Primary schools teach programming with the micro:bit card, but a card on a desk soon bores a class. Teachers want a small two-wheel robot car that a pupil of eight can load with cells, switch on and program in one lesson. It should follow a taped line, avoid walls, obey an infrared handset and carry the pupils' own add-ons.

The buyer is a distributor of class sets who fixes a catalogue price for the school year, so the price can't move once agreed. Cars are kept in shared boxes and handled roughly: wheels get held while driving, and cells go in backwards.

The maker assembles educational electronics and has a small plastics shop. It can pay for four new moulds, and final assembly is bench work with hand tools, without presses.

The car must accept four AA cells, the micro:bit (52 mm wide, 1.6 mm thick, contacts at 1.27 mm) and the common four-pin ultrasonic ranger, 45 x 20 mm, which schools already stock. Add-ons use M3 screws at 15 mm pitch, 4.8 mm building-brick pins and three-pin leads at 2.54 mm.

| Need | Target or limit |
|---|---|
| Yearly volume | 30,000 |
| Size with cells, without micro:bit | 115 wide, 125 long, 80 high (mm) at most |
| Mass without cells and micro:bit | 200 g at most |
| Speed on fresh alkaline cells (6 V) | 0.25 m/s at least |
| Wheel held still at full power | withstands 0.17 N m; micro:bit keeps running |
| Line to follow | black tape, 15 mm wide |
| Mat edge to cross | 2 mm |
| Ports | 6 signal and 2 servo at least |
| Price ex works | 17 euros at most |

**Design reasoning**

**What the brief asks of the drive**

1. *Load.* At the mass limit the car weighs 200 g, plus about 92 g of cells and 9 g of card: 301 g, or 2.95 N. With all of it on two tyres and a friction of 1, the floor can ask no more than 2.95 / 2 x 21.5 = 32 mN m of each 43 mm wheel. Only a hand can stall a wheel.

2. *Motor.* I take the N20 gearmotor at 150:1, rated 40 mN m, with 0.17 N m at stall and 133 rpm unloaded. On a 43 mm wheel that is π x 0.043 x 133 / 60 = 0.30 m/s. At 100:1 the rated torque drops to 27 mN m, under the 32 needed. At 298:1 the speed drops to 0.15 m/s. There are no encoders, which saves money but leaves straight running to how well the two motors match.

**Fitting cells, card and motors in 125 mm**

3. *Two levels.* A four-cell holder is 62 x 57 mm. On one board it could lie between the motors and the card socket, but the free length there is 34 mm, so the car would grow by 23 mm to 134. Behind the motors the cells' weight would lie behind the axle and take load off the nose. The holder therefore gets its own deck above the motors.

4. *The circuit board is the frame.* A moulded body would need a fifth mould. The 1.6 mm FR4 board is needed anyway, so motors, caster and posts fasten straight to it. It is 98 mm wide at the shoulders and 77 between the wheels, where 1.5 mm is left to each tyre.

5. *Deck height.* Three M3 x 35 posts on 2.5 mm soldered nuts put the deck 37.5 mm above the board. The port pins reach 8.5 mm, which leaves 29 mm for plugging in leads. The cells' tops stand at 71.5 mm; 45 mm posts would bring them to 81.5, over the limit. The two rear posts stand beside the motors, close to the wheels that carry the load.

6. *Motors in line.* The motors lie back to back on the axle line, flat on the board, with 20.6 mm between their solder tags, so that the leads can turn up. The right drive is the left one turned round, so one saddle mould serves both.

**Steering with a third point that doesn't swivel**

7. The car steers by the difference in wheel speeds. A swivelling caster would flip at each reversal and kick the nose off the line. I use a fixed roller at the front edge, 78.6 mm ahead of the axle, with a narrow round crown that rolls ahead and skids sideways.

8. If a third of the weight lies on it, with a friction of 0.3, the drag is 0.3 N. Turning on the spot then takes 0.3 x 78.6 / 89 = 0.26 N at each tyre, or 6 mN m per wheel.

9. The roller is 13 mm in diameter, and its bracket stays 3.4 mm off the floor, clear of a 2 mm mat edge.

**Holding the motor, and getting a wheel on without a press**

10. An ABS saddle clamps each motor to the board with two screws from below. Ribs inside crush to take up tolerance. A lip in front and two corner ribs behind the gearbox hold the motor endwise.

11. The acetal hub has a D-bore 0.1 mm under the shaft and a slit along its nave. The nave springs, so a hand can push the wheel on. I estimate about 70 N, and 165 N at the tightest fit, still to be tested. That push passes through the gearbox's middle plate, which I expect to bear about 215 N, to the saddle's corner ribs: 165 N over 9.3 mm² of root is 18 MPa in shear.

12. At stall the flat carries a peak pressure of 3T / (L a²) = 3 x 170 / (7.0 x 1.12²), or about 58 MPa. Acetal yields at about 65 MPa, but the torque also spreads the slit nave. That the hub holds isn't shown until the nave's bending is worked out.

13. The natural-rubber tyre is stretched 2% over a bead on the rim.

**Keeping the card alive when a pupil grabs a wheel**

14. Two stalled motors draw 1.4 A. They hang on a branch held to 1.6 A by an electronic fuse. The 3.3 V rail for controller and micro:bit branches off ahead of that fuse through its own regulator, so a stall can pull it down only by making the whole supply sag. At the fuse's tolerance the supply draws 1.72 + 0.25 = 1.97 A. Its plug is rated 2 A on 24 AWG leads; these are 26 and must be changed.

15. Two transistors block the supply if it is reversed as a whole. The small slide switch carries only their gate current. A single cell put in backwards would get past them: 3 x 1.5 - 1.5 = 3 V would remain the right way round, and the other three cells would charge the fourth, which could leak or burst. The holder is therefore one, perhaps dearer, with a stop under each plus contact that stands 0.5 mm prouder than the contact. A cell's pip is at least 1 mm high, so it passes over the stop and touches with 0.5 mm to spare; a flat end rests on the stop, 0.5 mm short of the contact. The spring pushes 3.2 mm above the stop's edge, which tries to lift the far end of a 50 mm cell with 3.2 / 50 = 6% of the spring's force; friction there, at about 20%, holds it down. Before release the stops are still to be tested with the usual makes of cell.

**Seeing the line**

16. Three infrared sensors stand 10 mm apart, 57.5 mm ahead of the axle. With 15 mm tape centred, the middle one sees black and the outer two see white. Two more at the shoulders catch crossings. All five look down from 8.9 mm.

**Where the four moulds go**

| Piece | How made | What that asks |
|---|---|---|
| Hub, acetal | moulded | two halves parted at the bead, no slide |
| Tyre, natural rubber | pressed | parted in the middle groove |
| Motor saddle, ABS | moulded | two halves; its open end leans 3° |
| Caster bracket, PA6 | moulded | one slide for each arm |
| Roller, acetal | turned | a solid 13 mm body would sink in a mould |
| Bottom guard, acrylic | laser-cut, 2 mm | a flat outline; frosted for the underlights |
| Chassis board, deck, FR4 | routed | no mould |

The holder, gearmotors, ranger, posts, nuts, connectors and switches are bought.

**Leads**

- The battery pair is pinched in two slits in the holder's floor, passes through the deck and loops behind the front post to a 2 mm plug. The slack lets the deck be lifted.
- Each motor has two short leads and its own 1.5 mm plug.

**Assembly and service**

1. Solder nuts, sockets, switches, lamps, sensors and ports to the chassis board.
2. Push each motor into its saddle, set the saddle's pegs in the board, screw from below and plug in.
3. Screw on the caster bracket from above, then the posts, then the guard from below.
4. Snap the roller in from below.
5. Stretch the tyres on the hubs and push the wheels on.
6. Fit nuts and holder to the deck, screw it to the posts, and plug in battery and ranger.

To change a motor, pull the wheel, take off the deck and undo the saddle through 5 mm holes in the guard, which stays on.

**Check against the brief**

| Target | Verdict |
|---|---|
| 30,000 a year | processes chosen for it; line capacity to be tested |
| 115 x 125 x 80 mm | met: 101 x 111 x 71.5 with cells |
| 200 g | met by estimate: 170 g |
| 0.25 m/s | 0.30 unloaded at 6 V; perhaps 0.30 x (1 - 0.15 / 0.7) = 0.24 at running current, so a faster motor may be needed; with the car's weight and the bridges' voltage drop to be tested; rechargeables at 4.8 V give about 0.24 unloaded |
| 0.17 N m, held wheel | hub flat about 58 MPa, slit nave to be worked out; a tyre held by its tread may slip on the rim first; repeated stalls to be tested |
| Micro:bit runs on in a stall | separate rail; to be tested |
| 15 mm tape | sensor spacing fits; reading at 8.9 mm to be tested |
| 2 mm mat edge | clearance met, 3.4 mm; climbing to be tested |
| 6 signal, 2 servo ports | met: 7 and 3, plus 3 for I2C |
| Cells, card, ranger, M3, leads | met: 14.5 mm cells in bays 15.2 mm apart, card slot 52.4 x 1.8 at 1.27, ranger and leads at 2.54, 3.2 mm holes at 15; the stops against a single backward cell to be tested (point 15) |
| Brick pins | 4.8 mm sockets in the hubs; grip to be tested |
| Four moulds | met: hub, tyre, saddle, bracket |
| Infrared handset, walls | receiver and ranger at the nose; range to be tested |
| First lesson at eight | open holder, poles marked; to be tried with a class |
| Hand tools only | wheel push of up to 165 N to be tested |
| 17 euros | not costed; suppliers' prices must be held for the school year; served by the board as frame, no encoders, one saddle for both sides and a laser-cut guard |

Weak spots still open:

- The cells sit high and only 3.4 mm ahead of the axle, so a hard start can lift the nose. The controller therefore takes 0.3 s from rest to full speed, or 0.30 / 0.3 = 1 m/s²; whether the nose then stays down is to be tested.
- The ranger is held only by its four pins. For shared boxes it needs a brace, which isn't in the model yet.
- The ports have no key; colours show the way round. They need keyed shrouds or protection against reversed leads.
- The 5 V rail leaves 0.75 A for add-ons, enough for three small servos running but only one stalled. Each servo port needs its own current limit.

design.py (build123d, millimetres) builds the pieces and their assembly, and ends with product, the parts list, where each made piece names the folder of its shop programs. Its other words: bodies: what moves as one, the first standing still; joins: how the copies of a body hold; joints: a tree, each at 0 in the pose drawn; holds_by: the pair that keeps a setting, or hand, or load; stops: copies that meet at the end of a range; couples: gears, screws, belts and cables; rolls: how it runs on the floor; cables: drawn only; order: each copy with the way it comes from, and how far; show: about six seconds of the product at work; along: threaded on before the wire is fixed; carries: the load of its use; yearly: how many are made in a year; spec: the ratings, loads, sizes and flows of such a product; drives: what moves each axis; unit: two parts of one bought reducer or screw; tolerances: datums, sizes and fits that matter, by piece. Part 1 of 2:

FILE: design.py
"""Two-wheel classroom robot car for the micro:bit, with a deck for four AA cells.

The axle lies along x at y = 0, the nose points to -y, and the car's own left is +x.
"""
from math import acos, atan2, cos, degrees, radians, sin, tan

from build123d import *


ON_FLOOR = (Align.CENTER, Align.CENTER, Align.MIN)
HANGING = (Align.CENTER, Align.CENTER, Align.MAX)
SIDES = (1, -1)  # left, right
DRAFT = 0.6  # degrees, on the mouldings
SLOPE = tan(radians(DRAFT))
SHUT_OFF = 3  # degrees, at an opening where a mould's halves shut on each other
SHUT_SLOPE = tan(radians(SHUT_OFF))
INSIDE_R = 0.4  # inside corners of the mouldings
PCB = 1.6
M2, M2_CLEAR, M3, M3_CLEAR = 2, 2.2, 3, 3.2
PITCH = 2.54  # of headers and lamp leads

# Gearmotor N20: 12 x 10 face, 3 mm flatted shaft
MOTOR_W, MOTOR_H, GEARBOX_L, CAN_L = 12, 10, 9, 15
MOTOR_FACE_X = 36
SHAFT_D, SHAFT_FLAT, SHAFT_L, COLLAR_D, COLLAR_L = 3, 2.5, 9.27, 3.9, 0.6
FACE_HOLE_D, FACE_HOLE_X = 1.6, 4.5
PLATE_T, MID_PLATE_Z = 0.8, -5.1
PILLAR_D, PILLAR_AT = 2.2, (3.7, -2.9)
MODULE, GEAR_PIN_D, GEAR_PLAY, PIN_ANGLE = 0.15, 0.8, 0.05, 32
MESHES = [(12, 25), (11, 32), (14, 34), (13, 35), (10, 38)]  # pinion and wheel, from the rotor on: 150.58 to 1
PINION_Z = [(-8.3, -7.1), (-7.1, -6), (-6.1, -3.9), (-3.9, -2.7), (-2.7, -0.9)]
WHEEL_Z = [(-8.1, -7.1), (-7, -6.1), (-5, -3.9), (-3.8, -2.7), (-2.6, -0.9)]
CAN_WALL, CAP_L, CAP_BOSS_D, CAP_BOSS_L, BUSH_D = 0.5, 1.2, 5, 1.2, 4
ROTOR_SHAFT_D, ROTOR_D, STACK_Z, STACK_L, POLE_W = 1, 7.6, -18, 6.4, 1.2
COMMUTATOR_D, COMMUTATOR_Z, COMMUTATOR_L, AIR_GAP = 2, -22.4, 2.6, 0.2
TAG_X, TAG_W, TAG_T, TAG_L = 3.5, 1.5, 0.3, 1.7
MOTOR_BACK = -GEARBOX_L - CAN_L

# Wheel
TYRE_D, TYRE_W, TRACK = 43, 9, 89
LUGS, GROOVE_W, GROOVE_DEEP, GROOVE_SLANT, STAGGER = 32, 0.9, 0.7, 25, 4
RIM_D, RIM_WALL, FORK_PROUD, BOSS_PROUD = 37.6, 2.3, 0.8, 1.5  # forks and bosses stand out of the outer face
SPOKE_SUNK = 1  # in the inner face
BEAD_W, BEAD_H, TYRE_STRETCH, TYRE_LEAD_IN = 2.4, 0.6, 0.8, 0.5
BOSS_CIRCLE_R, RIB_T = 10.4, 1.3
SOCKET_D, SOCKET_MOUTH_D, SOCKET_MOUTH_L = 4.8, 6.2, 0.8  # takes a LEGO Technic pin
SOCKET_OD = 8.1
EYE_OD, EYE_D = 5.6, 3
BOSSES = [(90, SOCKET_OD), (30, EYE_OD)]  # angle of the first of three, and diameter
FORK_ROOT, FORK_TIP, FORK_ON_RIM = 2.4, 4.8, 0.7  # half widths of a spoke, at its boss and at the rim
NAVE_D, NAVE_IN, NAVE_MOUTH_D = 5.8, 6.8, 2.9
SLIT_W, SLIT_ANGLE = 1, 300
NAVE_PRESS, NAVE_RELIEF, NAVE_STOP_D = 0.1, 0.1, 2.2
SHAFT_END = MOTOR_FACE_X + SHAFT_L - TRACK / 2  # from the wheel's middle

# Heights
AXLE_Z = TYRE_D / 2
BOARD_TOP = AXLE_Z - MOTOR_H / 2
BOARD_Z = BOARD_TOP - PCB
NUT_D, SHORT_NUT, TALL_NUT, NUT_SHANK_D, NUT_SHANK_L, NUT_HOLE, NUT_CHAMFER = 5.5, 2.5, 3.5, 4.1, 1.4, 4.2, 0.2
NUT_LAND, HOLE_RING = 6.4, 5.2  # copper under a board nut, with room for a fillet of solder, and on the board's other side
FILM_T = 0.1
POST_AF, POST_L = 4.6, 35
POST_TAP_L, STUD_L, STUD_CHAMFER = 8, 6, 0.4
DECK_Z = BOARD_TOP + SHORT_NUT + POST_L
DECK_TOP = DECK_Z + PCB
GUARD_T = 2
GUARD_Z = BOARD_Z - SHORT_NUT - GUARD_T

# Chassis board and guard
NOSE_Y, NOSE_X, SHOULDER_X, SHOULDER_Y, ARCH_Y, WAIST_X = -78.7, 22.5, 49, -44.5, -25, 38.5
TAIL_Y, TAIL_R = 26, 4
NOSE_R, SHOULDER_R, ARCH_R = 5, 2, 1.5
SWITCH_NOTCH, BUTTON_NOTCH = (1.6, 8.6), (0.6, 3.2)  # deep and long
POSTS = [(0, -37.2), *[(s * 34.3, 11.5) for s in SIDES]]
NOSE_NUTS = [(s * 26.2, -67.6) for s in SIDES]
GUARD_NUTS = [(s * 33, -56.5) for s in SIDES]
GUARD_NUTS += [(s * 33, 21) for s in SIDES]
GUARD_HOLE, GUARD_PLAY, ACCESS_D = 3.4, 0.6, 5

# Motor saddle
SADDLE_WALL, SADDLE_L, SADDLE_PLAY, LIP_T, CORNER_RIB = 1.5, 21.5, 0.1, 1.1, 2
EAR_X, EAR_Y, EAR_R, EAR_H, EAR_BLEND, SADDLE_SCREW_Y = -10, 8.8, 4.3, 3.9, 0.8, 9.7
NOTCH_R = COLLAR_D / 2 + 0.3
PILOT, LEAD_IN = 0.8, 0.4  # a thread-forming screw's hole over its diameter, and the chamfer on a mouth
CRUSH_D, CRUSH, PAD_Y, PAD_L = 0.5, 0.2, 2.9, 4  # ribs that give by twice a moulding's tolerance
SIDE_RIBS, SIDE_RIB_TIP = [(MID_PLATE_Z - PLATE_T / 2, 0.6), (-20, 0.9)], 0.35  # place and root, at the gearbox's middle plate and on the can
PEG_D, PEG_L, PEG_HOLE = 1.8, 1.3, 1.9
PEGS = [(EAR_X + s * 2.7, s * 8.4) for s in SIDES]
SADDLE_SCREWS = [(s * (MOTOR_FACE_X + EAR_X), t * SADDLE_SCREW_Y) for s in SIDES for t in SIDES]

# Caster
ROLLER_D, ROLLER_Y, ROLLER_HALF, ROLLER_END_D, CROWN_R = 13, -78.6, 10.1, 5, 5
STUB_D, STUB_END, STUB_CHAMFER = 4, 14.6, 0.4
ARM_X, ARM_T, ARM_EDGE, ARM_BORE = 10.4, 2.8, 0.6, 4.3
ARM_FRONT, ARM_LEAN, ARM_LOW, ARM_R = 0.1, 33, 3.1, 2.3  # its front edge leans forward from the board's edge to a round nose
BARB, HEEL = 0.7, 3.6  # the barb narrows the throat to 0.4 under the stub
FOOT_T, FOOT_FRONT, FOOT_BACK = 1.8, 2.4, 12  # measured back from the roller's axis
SHROUD_GAP, SHROUD_T = 0.7, 1.4
CASTER_BOSS_D, CASTER_HOLE_L = 5.4, 7
CASTER_SCREWS = [(s * 7.5, -72.4) for s in SIDES]
ROLLER_Z = ROLLER_D / 2

# Deck
WING_X, WING_FRONT, WING_BACK, WING_R = 48.5, -35, 17, 2.5
TONGUE_X, DECK_WAIST, DECK_BACK = 24.5, 31, 25.5
TONGUE_Y = -41
RING_X, RING_Y, RING_PITCH, RING_D = 45, -9, 15, 5.9
RINGS = [(s * RING_X, RING_Y + (k - 1.5) * RING_PITCH) for s in SIDES for k in range(4)]
STITCHES, STITCH_R, STITCH_D = 8, 2.4, 0.5
WINDOW_AT, WINDOW = (35.7, -23.4), (9, 16.2)
TAB_AT, TAB_SLOT = (35.7, -3.9), (2.2, 1)
DECK_NUTS = [(s * 11.6, POSTS[0][1]) for s in SIDES]
LEAD_SLOT = (7.4, 5)

# Holder for four AA cells (IEC R6, 14.5 x 50.5 at most), bought with its contacts and leads
TRAY_Y, TRAY_W, TRAY_L, TRAY_H, TRAY_FLOOR, END_WALL, END_R = -3.4, 62, 57, 14.3, 1.5, 1.6, 2.5
BAY, CELL_Z, SIDE_WALL, SIDE_H = 15.2, 8.6, 1, 7.6
BAYS = [(k - 1.5) * BAY for k in range(4)]
DIVIDER_T, DIVIDER_H, RAMP_L, RAMP_H, TAIL_SLIT = 0.85, 7, 8, 12.4, 1.6
CLIP_FROM, CLIP_TO, CLIP_KNEE, CLIP_LEAN, CLIP_T = 9.5, 24.4, 11, 1.6, 0.8
CLIP_R, END_EDGE = 1.2, 0.6
MARK_DEEP, MARK_LINE = 0.2, 0.4
MARK_CELL, MARK_CELL_Y, MARK_PIP = (7.6, 18.8), -1.1, (2.4, 2.2)
SIGN_D, SIGN_Y, EJECTOR_D, EJECTOR_Y = 3.6, 13.5, 6, 19.5
RECESS_D, RECESS_DEEP, EYELET_HOLE = 7.4, 0.6, 2.7
WALL_SLOT, LEAD_NOTCH, LEAD_NOTCH_X = (2.4, 7.6), (2.4, 3.2), 1.9
BATTERY_LEAD_D, LEAD_GRIP, LEAD_GRIP_L = 1.3, 1.2, 4.2
LEAD_TAG_W, LEAD_TAG_T, LEAD_TAG_Z = 1.8, 0.2, 2.6  # a tag ends in the bay's corner, outside cell and spring
LINK_D, LINK_GROOVE, LINK_DEEP, LINK_BEND = 1, 1.1, 0.8, 3.6
SINK_D, M2_5, M2_5_CLEAR, SUNK_HEAD_D = 5.4, 2.5, 2.9, 4.7
LOCK_NUT_AF, LOCK_NUT_HEX, LOCK_NUT_H = 5, 2, 2.75
EYELET_D, EYELET_RIM, EYELET_DOME, EYELET_WALL, PETALS = 2.5, 5.6, 0.8, 0.3, 4
WIRE_D, WIRE_EYE_R = 0.6, 1.65
COILS = [(5.3, 0), (5.3, 0), (5, 1.2), (4.6, 3.4), (4.2, 5.6), (3.8, 7.8), (3.4, 10), (3.1, 11.8), (2.8, 12.7), (2.6, 13)]  # radius and rise at each half turn
SPIRAL = [(WIRE_EYE_R, 0), (WIRE_EYE_R, 0), (2.5, 0)]  # from the eyelet out to the first coil
WALL_FACE = TRAY_L / 2 - END_WALL + SLOPE * CELL_Z  # inside of an end wall, at the cells' axis
EYELET_GRIP = TRAY_L / 2 - RECESS_DEEP - WALL_FACE
FRONT, REAR = -1, 1
PLAIN_SPRINGS = [(0, REAR), (1, FRONT)]  # bay and end
LINK_SPRINGS = [(2, REAR), (3, FRONT)]
SPRING_EYELETS = PLAIN_SPRINGS + [(bay - 1, end) for bay, end in LINK_SPRINGS]
LEAD_EYELETS = [(0, FRONT), (3, REAR)]
PLUS_CONTACTS = [(at, WIRE_D + EYELET_DOME) for at in SPRING_EYELETS[2:]] + [(at, EYELET_DOME) for at in LEAD_EYELETS]  # place, and height over the wall
STOP_W, STOP_H, STOP_PROUD, STOP_ROOT = 2.8, 5.4, 0.5, 0.5  # its top lies just under the pip of the thinnest cell, 13.5 mm
LEAD_TAG_REACH = Vector(BAY / 2 - LEAD_NOTCH_X, CELL_Z - LEAD_TAG_Z)

# Ranger HC-SR04
RANGER_W, RANGER_H, RANGER_T, RANGER_Y, RANGER_Z = 45, 20, 1.2, -67.5, 33.8
RANGER_HOLE, RANGER_HOLE_IN = 1.4, 1.6
CAN_FLANGE_D, CAN_FLANGE_H = 16.8, 1
CAN_D, CAN_H, CAN_X, MESH_D, MESH_PITCH, MESH_WIRE, MESH_SUNK = 16, 12, 13, 13, 0.9, 0.3, 0.4
CRYSTAL, CRYSTAL_Y = (10.2, 3.8, 3.5), 7
RANGER_PIN_Y, RANGER_PIN_BACK, RANGER_PIN_L, PIN = -8, 5, 6.5, 0.64

# Parts soldered to the chassis
CARD_AT, CARD_SOCKET, CARD_SLOT = (0, -50), (56.5, 5.8, 11), (52.4, 1.8, 7.5)  # micro:bit edge connector
CARD_WAYS, CARD_PITCH, CARD_TAIL, CONTACT_W, CONTACT_T = 40, 1.27, 3.9, 0.5, 0.2
RANGER_SOCKET_AT, RANGER_SOCKET_H = (0, RANGER_Y + RANGER_PIN_BACK), 8.5
LAMP_D, LAMP_L, LAMP_FLANGE_D, LAMP_FLANGE_L, LAMP_LEAD_BACK, LAMP_CAST_IN = 8, 11, 9, 1.8, 3.2, 5
LAMPS = [(s * 18, -64.6) for s in SIDES]
SENSOR, SENSOR_LENS_D, SENSOR_LEADS = (4.9, 6.4, 6), 2.4, 2.7
FRONT_SENSORS = [(x, -57.5) for x in (10, 0, -10)]
SIDE_SENSORS = [(s * 44.3, -30.5) for s in SIDES]
SENSORS = [SIDE_SENSORS[0], *FRONT_SENSORS, SIDE_SENSORS[1]]
BUZZER_AT, BUZZER_D, BUZZER_H, BUZZER_LEADS = (-22.7, -32.3), 9, 5.5, 4
RECEIVER_AT, RECEIVER, RECEIVER_LENS_D = (0, -73.8), (5, 4, 2), 3.2
BATTERY_AT, BATTERY_SOCKET, PLUG, PLUG_PITCH = (-34.5, -41.4), (7.9, 5, 6), (4.8, 3.4, 6.6), 2  # JST PH
SOCKET_FLOOR, KEY, BATTERY_TAB, BATTERY_TAIL = 1.5, (1, 0.7), (0.8, 2.4), 1.8
MOTOR_SOCKETS, MOTOR_SOCKET, MOTOR_PLUG = [(s * 4.5, 9) for s in SIDES], (4.5, 3.5, 4.5), (3.3, 2.3, 4.5)  # JST ZH
MOTOR_PITCH, MOTOR_PIN_Y, MOTOR_PIN_HOLE, MOTOR_LEAD_D, MOTOR_LEAD_BEND = 1.5, 0.45, 0.73, 0.8, 3
POWER_AT, POWER_CASE, POWER_LEVER, POWER_TRAVEL = (-44.2, -39.2), (8.6, 4.4, 4.6), (2, 3.8, 2), 2  # C&K OS102011MA1Q
POWER_LEG, POWER_LEG_X, POWER_LEG_HOLE, POWER_PIN_HOLE = (0.3, 1.1), 4.1, 1.5, 0.9
MUTE_AT = (-40.6, -51.4)
MUTE_CASE, MUTE_LEVER, MUTE_TRAVEL, MUTE_TURN = (6.7, 2.7, 1.5), (1.3, 1.5, 0.8), 1.5, -52  # C&K PCM12
MUTE_TAILS, MUTE_PEG_D, MUTE_PEG_PITCH, MUTE_PEG_HOLE = (-2.25, 0.75, 2.25), 0.75, 3, 0.9
POWER_TURN, SWITCH_WALL, SEAM = -90, 0.25, 0.15
BUTTON_AT, BUTTON_CASE, BUTTON_D, BUTTON_OUT, BUTTON_PLATE_T = (46.9, -41.4), (1.9, 4.6, 3.5), 2, 1.2, 0.3
BUTTON_FEET = [(s * 0.5, t * BUTTON_CASE[1] / 2) for s in SIDES for t in SIDES]
HEADER_Y, HEADER_H, HEADER_PIN = 19.7, 2.5, 6
PORTS_X = 13.5
GPIO_X = -PORTS_X
PROGRAM_AT = (34.5, -18.6)
LEAD_D, LEAD_L, LEAD_HOLE, PIN_HOLE = 0.5, 2.6, 0.8, 1


def row(count, pitch):
    """Places in a row, centred on 0."""
    return [(k - (count - 1) / 2) * pitch for k in range(count)]


def polar(radius, angle):
    return radius * cos(radians(angle)), radius * sin(radians(angle))


def on_board(at, turn=0):
    return Location((*at, BOARD_TOP), (0, 0, turn))


def under_board(at):
    return Location((*at, BOARD_Z), (0, 180, 0))


GPIO_ROWS = [on_board((GPIO_X, HEADER_Y + y)) for y in row(3, PITCH)]  # signal, 3.3 V, ground
PORT_ROWS = [on_board((PORTS_X + x, HEADER_Y), 90) for x in row(7, PITCH)]
SERVO_ROWS = PORT_ROWS[:3]  # signal, 5 V, ground
I2C_ROWS = PORT_ROWS[3:]  # supply, ground, clock, data
SENSOR_PINS = [(x, y) for y in row(2, SENSOR_LEADS) for x in row(2, SENSOR_LEADS)]


def holes_of(place, pins):
    return [tuple((place * Pos(*pin)).position)[:2] for pin in pins]


def in_line(count, pitch=PITCH, y=0):
    return [(x, y) for x in row(count, pitch)]


TURNS = (0, 180)  # the right drive is the left one turned about z
SADDLES = [Rot(0, 0, turn) * Pos(MOTOR_FACE_X, 0, BOARD_TOP) for turn in TURNS]
PEG_HOLES = [hole for place in SADDLES for hole in holes_of(place, PEGS)]
MOTOR_PINS = in_line(2, MOTOR_PITCH, MOTOR_PIN_Y)
POWER, MUTE = on_board(POWER_AT, POWER_TURN), on_board(MUTE_AT, MUTE_TURN)


# ---------------------------------------------------------------- boards and guard

def chassis_outline():
    half = [(NOSE_X, NOSE_Y), (SHOULDER_X, SHOULDER_Y), (SHOULDER_X, ARCH_Y), (WAIST_X, ARCH_Y), (WAIST_X, TAIL_Y)]
    with BuildSketch() as outline:
        Polygon(*half, *[(-x, y) for x, y in reversed(half)], align=None)
        for (x, y), radius in zip(half, (NOSE_R, NOSE_R, SHOULDER_R, ARCH_R, TAIL_R)):
            fillet([v for v in outline.vertices() if abs(abs(v.X) - x) + abs(v.Y - y) < 0.01], radius)
    return outline.sketch


def make_chassis_board():
    pins = [hole for place in GPIO_ROWS for hole in holes_of(place, in_line(7))]
    pins += [hole for place in PORT_ROWS for hole in holes_of(place, in_line(3))]
    pins += holes_of(on_board(RANGER_SOCKET_AT), in_line(4)) + holes_of(on_board(PROGRAM_AT, 90), in_line(4))
    leads = [hole for at in SENSORS for hole in holes_of(on_board(at), SENSOR_PINS)]
    leads += [hole for at in LAMPS for hole in holes_of(on_board(at), in_line(2))]
    leads += holes_of(on_board(BUZZER_AT), in_line(2, BUZZER_LEADS))
    drilled = [
        (POSTS + NOSE_NUTS + GUARD_NUTS, NUT_HOLE), (CASTER_SCREWS, M3_CLEAR), (SADDLE_SCREWS, M2_CLEAR), (PEG_HOLES, PEG_HOLE), (pins, PIN_HOLE), (leads, LEAD_HOLE),
        (holes_of(POWER, in_line(3, POWER_TRAVEL)), POWER_PIN_HOLE), (holes_of(POWER, in_line(2, 2 * POWER_LEG_X)), POWER_LEG_HOLE),
        (holes_of(MUTE, in_line(2, MUTE_PEG_PITCH)), MUTE_PEG_HOLE), ([hole for at in MOTOR_SOCKETS for hole in holes_of(on_board(at), MOTOR_PINS)], MOTOR_PIN_HOLE)]
    with BuildPart() as board:
        with BuildSketch():
            add(chassis_outline())
            # finger notches at the power switch and the button
            for s, y, (deep, length) in ((-1, POWER_AT[1] + 1, SWITCH_NOTCH), (1, BUTTON_AT[1], BUTTON_NOTCH)):
                with Locations((s * (SHOULDER_X + 1 - deep / 2), y)):
                    RectangleRounded(deep + 2, length, 1, mode=Mode.SUBTRACT)
            for places, d in drilled:
                with Locations(*places):
                    Circle(d / 2, mode=Mode.SUBTRACT)
        extrude(amount=PCB)
    return board.part


def make_bottom_guard():
    with BuildPart() as guard:
        with BuildSketch():
            add(chassis_outline())
            with Locations((0, ROLLER_Y)):  # room for the caster
                RectangleRounded(2 * (ARM_X + ARM_T + GUARD_PLAY), 2 * (FOOT_BACK + GUARD_PLAY), 1, mode=Mode.SUBTRACT)
            with Locations(*SENSORS):
                RectangleRounded(SENSOR[0] + 2 * GUARD_PLAY, SENSOR[1] + 2 * GUARD_PLAY, 1, mode=Mode.SUBTRACT)
            with Locations(*GUARD_NUTS):
                Circle(GUARD_HOLE / 2, mode=Mode.SUBTRACT)
            with Locations(*SADDLE_SCREWS):  # a motor is changed with the guard on
                Circle(ACCESS_D / 2, mode=Mode.SUBTRACT)
        extrude(amount=GUARD_T)
    return guard.part


TRAY_SCREWS = [(BAYS[0], TRAY_Y), (BAYS[3], TRAY_Y)]
TABS = [(s * TAB_AT[0], TAB_AT[1]) for s in SIDES]


def make_deck():
    half = [(TONGUE_X, TONGUE_Y), (DECK_WAIST, WING_FRONT), (WING_X, WING_FRONT), (WING_X, WING_BACK), (DECK_WAIST, WING_BACK), (DECK_WAIST, DECK_BACK)]
    with BuildPart() as deck:
        with BuildSketch() as plan:
            Polygon(*half, *[(-x, y) for x, y in reversed(half)], align=None)
            fillet([v for v in plan.vertices() if abs(v.X) > WING_X - 1 or v.Y < TONGUE_Y + 1], WING_R)
            fillet([v for v in plan.vertices() if abs(abs(v.X) - DECK_WAIST) < 0.01], 1)
            with Locations(*[(s * WINDOW_AT[0], WINDOW_AT[1]) for s in SIDES]):
                RectangleRounded(*WINDOW, 0.5, mode=Mode.SUBTRACT)
            with Locations((-BAY, TRAY_Y - TRAY_L / 2 + LEAD_SLOT[1] / 2)):
                RectangleRounded(*LEAD_SLOT, 1, mode=Mode.SUBTRACT)
            with Locations(*TABS):
                SlotOverall(*TAB_SLOT, rotation=90, mode=Mode.SUBTRACT)
            for places, d in ((RINGS + POSTS, M3_CLEAR), (DECK_NUTS, NUT_HOLE), (TRAY_SCREWS, M2_5_CLEAR)):
                with Locations(*places):
                    Circle(d / 2, mode=Mode.SUBTRACT)
            with Locations(*RINGS), PolarLocations(STITCH_R, STITCHES):
                Circle(STITCH_D / 2, mode=Mode.SUBTRACT)
        extrude(amount=PCB)
    return deck.part


# ---------------------------------------------------------------- bought posts and board nuts

def make_post():
    """Hexagon standoff, M3 stud below and M3 thread above."""
    with BuildPart() as post:
        Cylinder(POST_AF / 2 + STUD_CHAMFER, POST_L, align=ON_FLOOR)
        chamfer(post.edges().filter_by(GeomType.CIRCLE), STUD_CHAMFER + 0.05)
        with BuildSketch():
            RegularPolygon(POST_AF / 2, 6, major_radius=False)
        extrude(amount=POST_L, mode=Mode.INTERSECT)
        Cylinder(M3 / 2, STUD_L, align=HANGING)
        chamfer(post.edges().sort_by(Axis.Z)[0], STUD_CHAMFER)
        with Locations((0, 0, POST_L)):
            Hole(M3 / 2, POST_TAP_L)
    return post.part


def board_nut(height):
    """Round M3 nut that is soldered to a board, its spigot in the hole."""
    with BuildPart() as nut:
        Cylinder(NUT_D / 2, height, align=ON_FLOOR)
        Cylinder(NUT_SHANK_D / 2, NUT_SHANK_L, align=HANGING)
        chamfer(nut.edges().filter_by(GeomType.CIRCLE).sort_by(Axis.Z)[0], NUT_CHAMFER)
        Hole(M3 / 2)
    return nut.part


def make_short_nut():
    return board_nut(SHORT_NUT)


def make_tall_nut():
    return board_nut(TALL_NUT)


def make_film_cap():
    with BuildPart() as film:
        Cylinder(NUT_D / 2, FILM_T, align=ON_FLOOR)
    return film.part


# ---------------------------------------------------------------- wheel

def flatted(d, flat):
    """Section of the motor's shaft, its flat toward +y."""
    with BuildSketch() as section:
        Circle(d / 2)
        split(bisect_by=Plane.XZ.offset(d / 2 - flat))
    return section.sketch


def fork(less):
    """Outline of a spoke's fork, from its boss out to the rim."""
    inner = RIM_D / 2 - RIM_WALL
    return [(BOSS_CIRCLE_R, less - FORK_ROOT), (inner + FORK_ON_RIM, less - FORK_TIP), (inner + FORK_ON_RIM, FORK_TIP - less), (BOSS_CIRCLE_R, FORK_ROOT - less)]


def hub_openings():
    """Six windows between the spokes, and a pocket in the fork of each spoke."""
    inner = RIM_D / 2 - RIM_WALL
    with BuildSketch() as pockets:
        with PolarLocations(0, 6, 90):
            Polygon(*fork(RIB_T), align=None)
        Circle(inner - 0.4, mode=Mode.INTERSECT)
    with BuildSketch() as openings:
        Circle(inner)
        Circle(NAVE_D / 2 + 0.1, mode=Mode.SUBTRACT)
        with PolarLocations(0, 6, 90):
            Rectangle(BOSS_CIRCLE_R, RIB_T, align=(Align.MIN, Align.CENTER), mode=Mode.SUBTRACT)
            Polygon(*fork(0), align=None, mode=Mode.SUBTRACT)
        add(pockets.sketch)
        for first, d in BOSSES:
            with PolarLocations(BOSS_CIRCLE_R, 3, first):
                Circle(d / 2, mode=Mode.SUBTRACT)
        fillet(openings.vertices().filter_by(lambda v: Vector(v).length < NAVE_D), 0.7)
        fillet(openings.vertices().filter_by(lambda v: Vector(v).length > inner - 0.5), INSIDE_R)
    return openings.sketch


def widening(opening, depth):
    """The room that a drafted core takes, from z = 0 up."""
    with BuildPart() as room:
        extrude(opening, amount=depth)
        draft(room.faces().filter_by(lambda side: abs(side.normal_at().Z) < 0.1), Plane.XY, -DRAFT)
    return room.part


def make_hub():
    """Axis along z, outer face toward +z, parted at z = 0."""
    rim, inner, side = RIM_D / 2, RIM_D / 2 - RIM_WALL, TYRE_W / 2
    back, face = side - SPOKE_SUNK, side + BOSS_PROUD
    half = [(rim + BEAD_H, 0), (rim + BEAD_H - 0.1, BEAD_W / 2 - 0.3), (rim, BEAD_W / 2), (rim - SLOPE * side, side)]
    with BuildPart() as hub:
        with BuildSketch(Plane.XZ):
            Polygon((0, -back), (inner + 0.1, -back), (inner + 0.7, -side), *[(r, -z) for r, z in reversed(half[1:])], *half, (0, side), align=None)
        revolve(axis=Axis.Z)
        with BuildSketch(Plane.XY.offset(side)) as forks:
            with PolarLocations(0, 6, 90):
                Polygon(*fork(0), align=None)
            fillet(forks.vertices().filter_by(lambda v: v.X ** 2 + v.Y ** 2 > inner ** 2), RIB_T)
        extrude(amount=FORK_PROUD)
        with BuildSketch(Plane.XY.offset(side)):
            Circle(BOSS_CIRCLE_R - EYE_D / 2 - 0.5)
            for first, d in BOSSES:
                with PolarLocations(BOSS_CIRCLE_R, 3, first):
                    Circle(d / 2)
        extrude(amount=BOSS_PROUD)
        for opening in hub_openings().faces():
            window = widening(opening, face)
            add([window, window.mirror(Plane.XY)], mode=Mode.SUBTRACT)
        with Locations((0, 0, -back)):
            Cone(NAVE_D / 2 - SLOPE * (NAVE_IN - back), NAVE_D / 2, NAVE_IN - back, align=HANGING)
        for s, height in ((1, face), (-1, back)):
            with PolarLocations(BOSS_CIRCLE_R, 3, 90), Locations((0, 0, s * (height - SOCKET_MOUTH_L / 2))):
                Cylinder(SOCKET_MOUTH_D / 2, SOCKET_MOUTH_L, mode=Mode.SUBTRACT)
            for first, d in ((90, SOCKET_D), (30, EYE_D)):
                with PolarLocations(BOSS_CIRCLE_R, 3, first), Locations(Plane((0, 0, 0), z_dir=(0, 0, s))):
                    Cone(d / 2, d / 2 + SLOPE * height, height, align=ON_FLOOR, mode=Mode.SUBTRACT)
        # The bore has no draft: it grips the shaft and its flat over their whole length, and the shaft's end stops on a step
        bore = Pos(0, 0, SHAFT_END) * flatted(SHAFT_D - NAVE_PRESS, SHAFT_FLAT - NAVE_PRESS)
        extrude(bore, amount=-NAVE_IN - SHAFT_END, mode=Mode.SUBTRACT)
        chamfer(hub.faces().sort_by(Axis.Z)[0].inner_wires()[0].edges(), 0.3)
        # It is drawn out toward the slit, so that the slit's lips stand clear of the shaft
        extrude(Pos(*polar(NAVE_RELIEF, SLIT_ANGLE)) * bore, amount=-NAVE_IN - SHAFT_END, mode=Mode.SUBTRACT)
        with Locations((0, 0, SHAFT_END)):
            Cone(NAVE_STOP_D / 2, NAVE_MOUTH_D / 2, face - SHAFT_END, align=ON_FLOOR, mode=Mode.SUBTRACT)
        with BuildSketch() as slit:  # it runs the nave's whole length, so that the nave springs and a hand pushes the wheel on
            Rectangle(NAVE_D / 2 + 1, SLIT_W, rotation=SLIT_ANGLE, align=(Align.MIN, Align.CENTER))
        for s in SIDES:
            extrude(slit.sketch, amount=s * NAVE_IN, taper=-DRAFT, mode=Mode.SUBTRACT)
    return hub.part


def make_tyre():
    """Two staggered rows of slanted lugs on either side of a middle groove; the bore is 2% under the rim."""
    outer, inner, side = TYRE_D / 2, (RIM_D - TYRE_STRETCH) / 2, TYRE_W / 2
    half = [(inner + BEAD_H + 0.05, BEAD_W / 2 - 0.2), (inner, BEAD_W / 2 + 0.1), (inner, side - TYRE_LEAD_IN), (inner + TYRE_LEAD_IN, side),
            (outer, side), (outer, GROOVE_W / 2), (outer - GROOVE_DEEP, GROOVE_W / 2)]
    with BuildPart() as tyre:
        with BuildSketch(Plane.XZ) as section:
            Polygon(*[(r, -z) for r, z in half], *reversed(half), align=None)
            fillet([v for v in section.vertices() if v.X > outer - 0.01 and abs(v.Y) > side - 0.01], 0.4)
        revolve(axis=Axis.Z)
        for s in SIDES:
            with PolarLocations(outer, LUGS, s * STAGGER / 2), Locations(Location((0.1, 0, s * (side + GROOVE_W / 2) / 2), (s * GROOVE_SLANT, 0, 0))):
                Box(2 * GROOVE_DEEP, GROOVE_W, side + 0.6, mode=Mode.SUBTRACT)
    return tyre.part


def collar_notch():
    """Notch in the saddle's lip for the shaft's collar; its flanks open downward"""
    half, rise = polar(NOTCH_R, SHUT_OFF)
    flank = MOTOR_H / 2 + rise
    with BuildSketch(Plane.YZ) as notch:
        with Locations((0, MOTOR_H / 2)):
            Circle(NOTCH_R)
        Trapezoid(2 * (half + SHUT_SLOPE * flank), flank, 90 - SHUT_OFF, align=(Align.CENTER, Align.MIN))
    return notch.sketch


def make_motor_saddle():
    """The motor's face lies at x = 0 and its shaft points to +x; the ears stand on z = 0."""
    width, height = MOTOR_W + 2 * SADDLE_WALL, MOTOR_H + SADDLE_WALL
    inside = MOTOR_W / 2 + SADDLE_PLAY
    mouth, lip = inside + SLOPE * MOTOR_H, SADDLE_PLAY + SLOPE * MOTOR_H
    with BuildPart() as saddle:
        with BuildSketch():
            with Locations((EAR_X, 0)):
                SlotCenterToCenter(2 * EAR_Y, 2 * EAR_R, rotation=90)
        extrude(amount=EAR_H, taper=DRAFT)
        with BuildSketch():
            with Locations((-SADDLE_L, 0)):
                Rectangle(SADDLE_L + LIP_T + 2 * SADDLE_PLAY, width, align=(Align.MIN, Align.CENTER))
        extrude(amount=height, taper=DRAFT)
        draft(saddle.faces().sort_by(Axis.X)[0], Plane.XY, SHUT_OFF)
        fillet(saddle.edges().filter_by(Axis.X).group_by(Axis.Z)[-1], 0.8)
        fillet(saddle.edges().filter_by(Axis.X).filter_by_position(Axis.Z, EAR_H - 0.01, EAR_H + 0.01).filter_by(lambda edge: edge.length > EAR_R), EAR_BLEND)
        with BuildSketch():  # the motor's room
            with Locations((lip, 0)):
                Rectangle(SADDLE_L + 1, 2 * mouth, align=(Align.MAX, Align.CENTER))
        extrude(amount=MOTOR_H, taper=DRAFT, mode=Mode.SUBTRACT)
        fillet(saddle.edges().filter_by(Axis.X).filter_by_position(Axis.Z, MOTOR_H - 0.01, MOTOR_H + 0.01), INSIDE_R)
        with BuildSketch():  # its lead-in
            with Locations((lip + LEAD_IN, 0)):
                Rectangle(SADDLE_L + 3, 2 * (mouth + LEAD_IN), align=(Align.MAX, Align.CENTER))
        extrude(amount=2 * LEAD_IN, taper=45, mode=Mode.SUBTRACT)
        extrude(collar_notch(), amount=2 * LIP_T, mode=Mode.SUBTRACT)
        with BuildSketch(Plane.YZ.offset(-GEARBOX_L - SADDLE_PLAY)):  # corner ribs behind the gearbox
            Polygon((inside - CORNER_RIB, MOTOR_H), (inside + 0.1, MOTOR_H - CORNER_RIB - 0.5), (inside + 0.1, MOTOR_H), align=None)
            mirror(about=Plane.YZ)
        extrude(amount=-LIP_T)
        with BuildSketch(Plane.YZ.offset(-GEARBOX_L - SADDLE_PLAY)):  # two ribs that the screws crush onto the can's stiff front corners
            with Locations(*[(s * PAD_Y, MOTOR_H + CRUSH_D / 2 - CRUSH) for s in SIDES]):
                Circle(CRUSH_D / 2)
        extrude(amount=-PAD_L)
        for x, root in SIDE_RIBS:  # four tapered ribs centre the motor and keep it in
            with Locations(*[(x, s * mouth, 2 * LEAD_IN) for s in SIDES]):
                Cone(SIDE_RIB_TIP / 2, root / 2, MOTOR_H - LEAD_IN, align=ON_FLOOR)
        with Locations(*PEGS):  # two pegs square the drive on the board
            Cylinder(PEG_D / 2, PEG_L, align=HANGING)
        chamfer(saddle.edges().group_by(Axis.Z)[0], 0.3)
        with Locations(*[(EAR_X, s * SADDLE_SCREW_Y) for s in SIDES]):
            Cylinder(PILOT * M2 / 2, EAR_H, align=ON_FLOOR, mode=Mode.SUBTRACT)
            Cone(M2_CLEAR / 2, PILOT * M2 / 2, LEAD_IN, align=ON_FLOOR, mode=Mode.SUBTRACT)
    return saddle.part


# ---------------------------------------------------------------- caster

def crown_end():
    """Radius and place along the axis at which the roller's cone touches its crown."""
    centre = Vector(ROLLER_D / 2 - CROWN_R, 0)
    reach = Vector(ROLLER_END_D / 2, ROLLER_HALF) - centre
    return tuple(centre + Vector(polar(CROWN_R, degrees(atan2(reach.Y, reach.X) - acos(CROWN_R / reach.length)))))[:2]


def make_caster_bracket():
    """The roller's axis is x. Its stubs snap up past a barb on each arm's nose, and the car's weight keeps them seated."""
    top, bore = BOARD_Z - ROLLER_Z, ARM_BORE / 2
    nose = (ARM_FRONT - (top + ARM_LOW) * tan(radians(ARM_LEAN)), -ARM_LOW)
    screws = [(x, y - ROLLER_Y, top) for x, y in CASTER_SCREWS]
    behind = [(ARM_X + 0.5, ROLLER_END_D / 2 + SHROUD_GAP), (1, ROLLER_D / 2 + SHROUD_GAP)]
    behind += [(-x, y) for x, y in reversed(behind)]
    with BuildPart() as bosses:
        with Locations(*screws):
            Cone(CASTER_BOSS_D / 2 - SLOPE * top, CASTER_BOSS_D / 2, top, align=HANGING)
        with BuildSketch():  # the roller's room
            Polygon(*behind, (-ARM_X, 0), (ARM_X, 0), align=None)
        revolve(axis=Axis.X, mode=Mode.SUBTRACT)
    with BuildPart() as bracket:
        with BuildSketch(Plane.YZ.offset(ARM_X - 1)) as arm:
            Polygon(nose, (HEEL, -ARM_LOW), (FOOT_BACK, top - FOOT_T), (FOOT_BACK, top), (ARM_FRONT, top), align=None)
            fillet(arm.vertices().sort_by(Axis.X)[0], ARM_R)
        extrude(amount=ARM_T + 1)
        fillet(bracket.faces().sort_by(Axis.X)[-1].edges().filter_by(lambda edge: edge.center().Z < top - FOOT_T), ARM_EDGE)
        with BuildSketch(Plane.YZ.offset(ARM_X - 1)):
            Circle(bore)
            Polygon((bore, 0), (BARB - bore, 0), (BARB - bore, -bore + 0.2), (-bore, -ARM_LOW), (bore + LEAD_IN, -ARM_LOW), (bore, LEAD_IN - ARM_LOW), align=None)
        extrude(amount=ARM_T + 1, mode=Mode.SUBTRACT)
        mirror(about=Plane.YZ)
        with BuildSketch(Plane.XZ):  # between the arms, opening downward
            with Locations((0, top)):
                Trapezoid(2 * (ARM_X + SLOPE * (top + ARM_LOW + 1)), top + ARM_LOW + 1, 90 - DRAFT, align=(Align.CENTER, Align.MAX))
        extrude(amount=FOOT_BACK, both=True, mode=Mode.SUBTRACT)
        with Locations((0, (FOOT_FRONT + FOOT_BACK) / 2, top)):
            Box(2 * ARM_X + ARM_T, FOOT_BACK - FOOT_FRONT, FOOT_T, align=HANGING)
        with BuildSketch(Plane.XY.offset(top)):  # a shroud follows the roller's back from arm to arm
            Polygon(*[(x, y + SHROUD_T) for x, y in behind], *reversed(behind), align=None)
        extrude(amount=-top, taper=DRAFT)
        add(bosses.part)
        with Locations(*screws):
            CounterSinkHole(PILOT * M3 / 2, M3_CLEAR / 2, CASTER_HOLE_L, 90)
    return bracket.part


def make_roller():
    """Axis along z: a double cone with a round crown, and a stub at each end."""
    stub, crown = STUB_D / 2, ROLLER_D / 2
    with BuildPart() as roller:
        with BuildSketch(Plane.XZ):
            with BuildLine():
                RadiusArc((crown, 0), crown_end(), -CROWN_R)
                Polyline(crown_end(), (ROLLER_END_D / 2, ROLLER_HALF), (stub, ROLLER_HALF), (stub, STUB_END - STUB_CHAMFER),
                         (stub - STUB_CHAMFER, STUB_END), (0, STUB_END), (0, 0), (crown, 0))
            make_face()
            mirror(about=Plane.XZ)
        revolve(axis=Axis.Z)
    return roller.part


# ---------------------------------------------------------------- battery holder, bought as a unit

def end_walls():
    """The tray's two end walls before they are pierced."""
    with BuildPart() as walls:
        with BuildSketch():
            with Locations(*[(0, s * (TRAY_L - END_WALL) / 2) for s in SIDES]):
                Rectangle(TRAY_W, END_WALL)
        extrude(amount=TRAY_H, taper=DRAFT)
        fillet(walls.edges().filter_by(Axis.Y).group_by(Axis.Z)[-1], END_R)
        outer = walls.faces().sort_by(Axis.Y)
        fillet([edge for face in (outer[0], outer[-1]) for edge in face.edges() if edge.center().Z > 1], END_EDGE)
    return walls.part


def clip_rooms():
    """What lies between the floor and the four clips."""
    inside = TRAY_W / 2 - CLIP_T
    tip = inside - SLOPE * CLIP_KNEE - CLIP_LEAN
    with BuildPart() as rooms:
        with BuildSketch(Plane.XZ.offset(CLIP_FROM)):
            with BuildLine():
                knee = Line((inside, TRAY_FLOOR), (inside - SLOPE * CLIP_KNEE, CLIP_KNEE))
                TangentArc(knee @ 1, (tip, TRAY_H - 0.9), tangent=knee % 1)
                Polyline((tip, TRAY_H - 0.9), (tip - 0.4, TRAY_FLOOR), knee @ 0)
            make_face()
        extrude(amount=CLIP_TO - CLIP_FROM)
        mirror(about=Plane.XZ)
        mirror(about=Plane.YZ)
    return rooms.part


def floor_marks():
    """Outline of a cell with its pip toward +y, the signs of its poles, and the rings that the ejectors leave."""
    with BuildSketch() as marks:
        for y, (width, length) in ((MARK_CELL_Y, MARK_CELL), (MARK_CELL_Y + (MARK_CELL[1] + MARK_PIP[1]) / 2 - MARK_LINE, MARK_PIP)):
            with Locations((0, y)):
                Rectangle(width, length)
                Rectangle(width - 2 * MARK_LINE, length - 2 * MARK_LINE, mode=Mode.SUBTRACT)
        for y, d in ((SIGN_Y, SIGN_D), (EJECTOR_Y, EJECTOR_D)):
            with Locations((0, y), (0, -y)):
                Circle(d / 2)
                Circle(d / 2 - MARK_LINE, mode=Mode.SUBTRACT)
        with Locations((0, SIGN_Y), (0, -SIGN_Y)):
            Rectangle(MARK_LINE, SIGN_D / 2)
        with Locations((0, SIGN_Y)):
            Rectangle(SIGN_D / 2, MARK_LINE)
    return marks.sketch


def lead_tag_outline():
    """A ring under the eyelet, and its tail along +x."""
    with BuildSketch() as outline:
        Circle(EYELET_RIM / 2)
        SlotCenterPoint((LEAD_TAG_REACH.length / 2, 0), (LEAD_TAG_REACH.length, 0), LEAD_TAG_W)
        Circle(EYELET_HOLE / 2, mode=Mode.SUBTRACT)
    return outline.sketch


def make_lead_tag():
    with BuildPart() as tag:
        extrude(lead_tag_outline(), amount=-LEAD_TAG_T)
    return tag.part


def on_wall(bay, end, off=0):
    """On the inside of an end wall, z pointing along the bay."""
    return Location((BAYS[bay], end * (WALL_FACE - off), CELL_Z), (90 * end, 0, 0))


LEAD_TAGS = [on_wall(bay, FRONT) * Rot(0, 0, degrees(atan2(LEAD_TAG_REACH.Y, s * LEAD_TAG_REACH.X))) for bay, s in enumerate(SIDES)]


def make_battery_tray():
    wall, outside = TRAY_L / 2 - END_WALL, TRAY_W / 2
    tip = outside - CLIP_T - SLOPE * CLIP_KNEE - CLIP_LEAN
    with BuildPart() as clips:
        with BuildSketch(Plane.XZ.offset(CLIP_FROM)):
            with BuildLine():
                knee = Line((outside - SLOPE * SIDE_H, SIDE_H), (outside - SLOPE * CLIP_KNEE, CLIP_KNEE))
                TangentArc(knee @ 1, (tip + 0.5, TRAY_H - 0.2), tangent=knee % 1)
                Polyline((tip + 0.5, TRAY_H - 0.2), (tip, TRAY_H - 0.9), (tip, SIDE_H), knee @ 0)
            make_face()
        extrude(amount=CLIP_TO - CLIP_FROM)
        with BuildSketch(Plane.YZ):
            with Locations((-CLIP_TO, 0)):
                RectangleRounded(CLIP_TO - CLIP_FROM, TRAY_H, CLIP_R, align=(Align.MIN, Align.MIN))
        extrude(amount=outside, mode=Mode.INTERSECT)
        mirror(about=Plane.XZ)
        mirror(about=Plane.YZ)
    with BuildPart() as dividers:
        with BuildSketch(Plane.XZ):
            with Locations(*in_line(3, BAY)):
                Trapezoid(DIVIDER_T + 2 * SLOPE * TRAY_FLOOR, RAMP_H, 90 - DRAFT, align=(Align.CENTER, Align.MIN))
        extrude(amount=wall + 0.5, both=True)
        with BuildSketch(Plane.YZ):
            Polygon((RAMP_L - wall, DIVIDER_H), (wall - RAMP_L, DIVIDER_H), (wall, RAMP_H), (-wall, RAMP_H), align=None)
        extrude(amount=outside, both=True, mode=Mode.SUBTRACT)
        with Locations(*[(BAYS[bay] - BAY / 2, end * wall, 0) for bay, end in LINK_SPRINGS]):  # a spring's tail passes here
            Box(2, 2 * TAIL_SLIT, RAMP_H, align=ON_FLOOR, mode=Mode.SUBTRACT)
    with BuildPart() as tray:
        with BuildSketch():
            RectangleRounded(TRAY_W, TRAY_L, END_EDGE + 0.1)
        extrude(amount=SIDE_H, taper=DRAFT)
        with BuildSketch(Plane.XY.offset(SIDE_H)):
            Rectangle(2 * (outside - SIDE_WALL + SLOPE * (SIDE_H - TRAY_FLOOR)), 2 * (wall + SLOPE * SIDE_H))
        extrude(amount=TRAY_FLOOR - SIDE_H, taper=DRAFT, mode=Mode.SUBTRACT)
        add([end_walls(), clips.part, dividers.part])
        add(clip_rooms(), mode=Mode.SUBTRACT)
        with BuildSketch():  # a stop under each plus contact: a cell's pip passes over it, a flat end rests on it
            for (bay, end), rise in PLUS_CONTACTS:
                with Locations((BAYS[bay], end * (WALL_FACE + STOP_ROOT))):
                    Rectangle(STOP_W, STOP_ROOT + rise + STOP_PROUD + SLOPE * STOP_H, align=(Align.CENTER, Align.MAX if end == REAR else Align.MIN))
        extrude(amount=STOP_H, taper=DRAFT)
        for bay, end in PLAIN_SPRINGS + LINK_SPRINGS:  # the minus sign lies toward the spring
            extrude(Location((BAYS[bay], 0, TRAY_FLOOR), (0, 0, 90 + 90 * end)) * floor_marks(), amount=-MARK_DEEP, mode=Mode.SUBTRACT)
        for place in LEAD_TAGS:  # the tags lie flush in the wall
            extrude(place * lead_tag_outline(), amount=LEAD_TAG_T, both=True, mode=Mode.SUBTRACT)
        with Locations(*[(x, 0, TRAY_FLOOR) for x in BAYS]):
            CounterSinkHole(M2_5_CLEAR / 2, SINK_D / 2, counter_sink_angle=90)
        with Locations(*[Plane((BAYS[bay], end * TRAY_L / 2, CELL_Z), z_dir=(0, end, 0)) for bay, end in SPRING_EYELETS + LEAD_EYELETS]):
            CounterBoreHole(EYELET_HOLE / 2, RECESS_D / 2, RECESS_DEEP, END_WALL)
        with Locations(*[(BAYS[bay] - BAY / 2, end * (TRAY_L - END_WALL) / 2, TRAY_FLOOR + 0.4) for bay, end in LINK_SPRINGS]):
            Box(WALL_SLOT[0], END_WALL, WALL_SLOT[1], align=ON_FLOOR, mode=Mode.SUBTRACT)
        with Locations(*[(-BAY + s * LEAD_NOTCH_X, -TRAY_L / 2, 0) for s in SIDES]):
            Box(LEAD_NOTCH[0], 2 * END_WALL, LEAD_NOTCH[1], align=ON_FLOOR, mode=Mode.SUBTRACT)
            Box(LEAD_GRIP, 2 * LEAD_GRIP_L, TRAY_FLOOR, align=ON_FLOOR, mode=Mode.SUBTRACT)  # the slit pinches the lead and takes a pull off its solder
        with BuildSketch(Plane.XZ.offset(-TRAY_L / 2)):  # groove for the link between the outer bays
            Rectangle(2 * BAYS[-1] + LINK_GROOVE, CELL_Z - RECESS_D / 2 + 0.5, align=(Align.CENTER, Align.MIN))
            with Locations((0, LINK_GROOVE)):
                RectangleRounded(2 * BAYS[-1] - LINK_GROOVE, TRAY_H, LINK_BEND - LINK_GROOVE / 2, align=(Align.CENTER, Align.MIN), mode=Mode.SUBTRACT)
        extrude(amount=LINK_DEEP, mode=Mode.SUBTRACT)
    return tray.part


def half_turns(stations, first):
    """Ends of the half turns of a coil that winds about z; first is the side of x on which it starts."""
    return [Vector(first * (-1) ** k * radius, 0, rise) for k, (radius, rise) in enumerate(stations)]


def coil(ends):
    return [Edge.make_tangent_arc(a, (0, 1 if a.X > 0 else -1, 0), b) for a, b in zip(ends, ends[1:])]


def plain_spring_path():
    return coil(half_turns(SPIRAL + COILS, 1))


def link_spring_path():
    r, first = WIRE_EYE_R, COILS[0][0]
    return [Edge.make_tangent_arc((r - BAY, 0), (0, -1), (-r - BAY, 0)), Edge.make_tangent_arc((-r - BAY, 0), (0, 1), (-BAY, r)), Edge.make_line((-BAY, r), (-first - r, r)),
            Edge.make_tangent_arc((-first - r, r), (1, 0), (-first, 0)), *coil(half_turns(COILS, -1))]


def wound(path):
    """Drawn at its free length, as it stands without a cell; a cell presses it nearly flat."""
    with BuildPart() as spring:
        with BuildSketch(Plane(path[0] @ 0, z_dir=path[0] % 0)):
            Circle(WIRE_D / 2)
        sweep(path=Wire(path))
    return spring.part


def make_plain_spring():
    return wound(plain_spring_path())

def make_link_spring():
    return wound(link_spring_path())


def eyelet(grip):
    """Domed contact on z = 0; its tube is split and clinched behind the wall."""
    with BuildPart() as part:
        Cylinder(EYELET_RIM / 2, EYELET_DOME, align=ON_FLOOR)
        fillet(part.edges().sort_by(Axis.Z)[-1], EYELET_DOME - 0.1)
        with Locations((0, 0, EYELET_DOME + EYELET_D - 0.5)):
            Sphere(EYELET_D, mode=Mode.SUBTRACT)
        Cylinder(EYELET_D / 2, grip + EYELET_WALL, align=HANGING)
        with BuildSketch(Plane.XY.offset(-grip)):
            with PolarLocations(EYELET_RIM / 4, PETALS, 30):
                RectangleRounded(EYELET_RIM / 2, 1.7, 0.3)
        extrude(amount=-EYELET_WALL)
        Cylinder(EYELET_D / 2 - EYELET_WALL, grip + EYELET_WALL, align=HANGING, mode=Mode.SUBTRACT)
    return part.part


def make_spring_eyelet():
    return eyelet(EYELET_GRIP + WIRE_D)


def make_lead_eyelet():
    return eyelet(EYELET_GRIP)


# ---------------------------------------------------------------- gearmotor, bought as a unit (face on z = 0, shaft toward +z)

def gear_centres():
    """Axes of the rotor, the four cluster gears and the output."""
    first, second, far = (MODULE * sum(mesh) / 2 for mesh in MESHES[:3])
    apart = degrees(acos((first ** 2 + far ** 2 - second ** 2) / (2 * first * far)))
    return [Vector(*at) for at in ((0, 0), polar(first, PIN_ANGLE + apart), polar(far, PIN_ANGLE), (0, 0), polar(far, PIN_ANGLE + 180), (0, 0))]


GEAR_AT = gear_centres()


def toothed(teeth, span, toward, gap):
    """A spur gear between two heights, with a tooth or a gap facing its mate; straight flanks"""
    pitch, step = MODULE * teeth / 2, 360 / teeth
    first = Vector(1, 0).get_signed_angle(toward, Vector(0, 0, 1)) + gap * step / 2
    flank = [(pitch - 1.25 * MODULE, 0.24), (pitch, 0.21), (pitch + 0.9 * MODULE, 0.07)]
    tooth = [(r, -share) for r, share in flank] + flank[::-1]
    with BuildPart() as gear:
        with BuildSketch(Plane.XY.offset(span[0])):
            Polygon(*[polar(r, first + (k + share) * step) for k in range(teeth) for r, share in tooth], align=None)
        extrude(amount=span[1] - span[0])
    return gear.part


def pinion(stage):
    return toothed(MESHES[stage][0], PINION_Z[stage], GEAR_AT[stage + 1] - GEAR_AT[stage], gap=False)


def gear_wheel(stage):
    return toothed(MESHES[stage][1], WHEEL_Z[stage], GEAR_AT[stage] - GEAR_AT[stage + 1], gap=True)


def make_cluster_gear(number):
    with BuildPart() as gear:
        add([gear_wheel(number - 1), pinion(number)])
        Hole((GEAR_PIN_D + GEAR_PLAY) / 2)
    return gear.part


def make_gearbox_frame():
    with BuildPart() as frame:
        for top in (0, MID_PLATE_Z, PLATE_T - GEARBOX_L):
            with BuildSketch(Plane.XY.offset(top)):
                RectangleRounded(MOTOR_W, MOTOR_H, 0.6)
            extrude(amount=-PLATE_T)
        Cylinder(COLLAR_D / 2, COLLAR_L, align=ON_FLOOR)
        with Locations(PILLAR_AT, (-PILLAR_AT[0], -PILLAR_AT[1])):
            Cylinder(PILLAR_D / 2, GEARBOX_L, align=HANGING)
        with Locations(GEAR_AT[2] + (0, 0, MID_PLATE_Z)):  # the second gear's long pinion passes the middle plate
            Cylinder(MODULE * MESHES[2][0] / 2 + 0.3, PLATE_T, align=HANGING, mode=Mode.SUBTRACT)
        for gear, top, bottom in ((1, MID_PLATE_Z, -GEARBOX_L), (2, 0, -GEARBOX_L), (4, 0, MID_PLATE_Z - PLATE_T)):
            with Locations(GEAR_AT[gear] + (0, 0, top)):
                Cylinder(GEAR_PIN_D / 2, top - bottom, align=HANGING)
        with Locations(*in_line(2, 2 * FACE_HOLE_X)):
            Cylinder(FACE_HOLE_D / 2, PLATE_T, align=HANGING, mode=Mode.SUBTRACT)
        for d, top, length in ((SHAFT_D + GEAR_PLAY, COLLAR_L, COLLAR_L + PLATE_T), (GEAR_PIN_D + GEAR_PLAY, MID_PLATE_Z, PLATE_T), (BUSH_D, PLATE_T - GEARBOX_L, PLATE_T)):
            with Locations((0, 0, top)):
                Cylinder(d / 2, length, align=HANGING, mode=Mode.SUBTRACT)
    return frame.part


def make_output_shaft():
    with BuildPart() as shaft:
        with Locations((0, 0, SHAFT_L)):
            Cylinder(SHAFT_D / 2, SHAFT_L - WHEEL_Z[-1][1], align=HANGING)
        chamfer(shaft.edges().sort_by(Axis.Z)[-1], 0.3)
        with Locations((0, SHAFT_FLAT, COLLAR_L + 0.4)):
            Box(SHAFT_D, SHAFT_D, SHAFT_L, align=ON_FLOOR, mode=Mode.SUBTRACT)
        Cylinder(GEAR_PIN_D / 2, PLATE_T - MID_PLATE_Z, align=HANGING)
        add(gear_wheel(len(MESHES) - 1))
    return shaft.part


def can_section(less=0):
    with BuildSketch() as section:
        Circle(MOTOR_W / 2 - less)
        Rectangle(MOTOR_W, MOTOR_H - 2 * less, mode=Mode.INTERSECT)
    return section.sketch


def make_motor_can():
    with BuildPart() as can:
        extrude(Pos(0, 0, -GEARBOX_L) * can_section(), amount=CAP_L - CAN_L)
        extrude(Pos(0, 0, -GEARBOX_L - CAN_WALL) * can_section(CAN_WALL), amount=-CAN_L, mode=Mode.SUBTRACT)
        with Locations((0, 0, -GEARBOX_L)):  # sintered front bush
            Cylinder(BUSH_D / 2, 2 * CAN_WALL + 0.2)
        Hole((ROTOR_SHAFT_D + GEAR_PLAY) / 2)
    return can.part


def make_motor_magnets():
    with BuildPart() as magnets:
        with BuildSketch(Plane.XY.offset(STACK_Z - 1)):
            Circle(MOTOR_W / 2 - CAN_WALL)
            Rectangle(MOTOR_W, 0.6 * MOTOR_H, mode=Mode.INTERSECT)
            Circle(ROTOR_D / 2 + AIR_GAP, mode=Mode.SUBTRACT)
        extrude(amount=STACK_L + 2)
    return magnets.part


def rotor_stack():
    with BuildPart() as stack:
        with BuildSketch(Plane.XY.offset(STACK_Z)):
            Circle(ROTOR_D / 2)
            Circle(ROTOR_D / 2 - 0.6, mode=Mode.SUBTRACT)
            with PolarLocations(ROTOR_D / 2, 3, 60):
                Rectangle(2, POLE_W, mode=Mode.SUBTRACT)
            with PolarLocations(0, 3):
                Rectangle(ROTOR_D / 2 - 0.3, POLE_W, align=(Align.MIN, Align.CENTER))
            Circle(1)
        extrude(amount=STACK_L)
    return stack.part


def make_motor_rotor():
    with BuildPart() as rotor:
        add([rotor_stack(), pinion(0)])
        with Locations((0, 0, PINION_Z[0][0])):
            Cylinder(ROTOR_SHAFT_D / 2, PINION_Z[0][0] - MOTOR_BACK + CAP_BOSS_L, align=HANGING)
        with Locations((0, 0, COMMUTATOR_Z)):
            Cylinder(COMMUTATOR_D / 2, COMMUTATOR_L, align=ON_FLOOR)
    return rotor.part


def make_motor_winding():
    with BuildPart() as winding:
        with PolarLocations(2, 3), Locations((0, 0, STACK_Z + STACK_L / 2)):
            Box(1.6, POLE_W + 1.6, STACK_L + 1.6)
            Box(1.6, POLE_W, STACK_L, mode=Mode.SUBTRACT)
    return winding.part


def make_motor_brushes():
    """Each solder tag runs on inside as a leaf that lies on the commutator."""
    with BuildPart() as brushes:
        for turn in (0, 180):
            with Locations(Rot(0, 0, turn)):
                with Locations((TAG_X, 0, MOTOR_BACK - TAG_L)):
                    Box(TAG_T, TAG_W, COMMUTATOR_Z + 1.6 - MOTOR_BACK + TAG_L, align=ON_FLOOR)
                with Locations((TAG_X, TAG_W / 2, COMMUTATOR_Z + 1.2)):
                    Box(TAG_T, COMMUTATOR_D / 2, 0.8)
                with Locations((TAG_X / 2 - 0.3, COMMUTATOR_D / 2 + 0.06, COMMUTATOR_Z + 1.2)):
                    Box(TAG_X + 0.6, 0.1, 0.8)
    return brushes.part


def make_motor_cap():
    with BuildPart() as cap:
        extrude(Pos(0, 0, MOTOR_BACK) * can_section(), amount=CAP_L)
        with Locations((0, 0, MOTOR_BACK)):
            Cylinder(CAP_BOSS_D / 2, CAP_BOSS_L, align=HANGING)
        Hole((ROTOR_SHAFT_D + GEAR_PLAY) / 2)
        with Locations(*[(s * TAG_X, 0, MOTOR_BACK) for s in SIDES]):
            Box(TAG_T, TAG_W, CAP_L, align=ON_FLOOR, mode=Mode.SUBTRACT)
    return cap.part


# ---------------------------------------------------------------- ranger, bought as a unit (front of its board on z = 0, y up)

def make_ranger_board():
    with BuildPart() as board:
        Box(RANGER_W, RANGER_H, RANGER_T, align=HANGING)
        with GridLocations(RANGER_W - 2 * RANGER_HOLE_IN, RANGER_H - 2 * RANGER_HOLE_IN, 2, 2):
            Hole(RANGER_HOLE / 2)
        with Locations(*[(x, RANGER_PIN_Y) for x in row(4, PITCH)]):
            Hole(PIN_HOLE / 2)
    return board.part


def make_ranger_can():
    """Aluminium can with a rolled rim and a crimped flange, and the resonator cone inside."""
    r = CAN_D / 2
    with BuildPart() as can:
        with BuildSketch(Plane.XZ) as section:
            Polygon((0, 0), (CAN_FLANGE_D / 2, 0), (CAN_FLANGE_D / 2, CAN_FLANGE_H), (r, CAN_FLANGE_H), (r, CAN_H), (MESH_D / 2, CAN_H), (MESH_D / 2, CAN_H - 1), (r - 0.5, CAN_H - 1), (r - 0.5, 4),
                    (0.6, 4), (0.6, 5.5), (3.5, 7.5), (0, 6), align=None)
            fillet(section.vertices().group_by(Axis.Y)[-1].sort_by(Axis.X)[-1], 0.5)
            fillet(section.vertices().group_by(Axis.X)[-1], 0.3)
        revolve(axis=Axis.Z)
    return can.part


def make_ranger_mesh():
    count = int(MESH_D / MESH_PITCH)
    with BuildPart() as mesh:
        with BuildSketch(Plane.XY.offset(CAN_H - MESH_SUNK)):
            Circle(MESH_D / 2)
            with Locations(*[(x, y) for x in row(count, MESH_PITCH) for y in row(count, MESH_PITCH) if Vector(x, y).length < MESH_D / 2 - 0.5]):
                Rectangle(MESH_PITCH - 1.5 * MESH_WIRE, MESH_PITCH - 1.5 * MESH_WIRE, mode=Mode.SUBTRACT)
        extrude(amount=-MESH_WIRE)
    return mesh.part
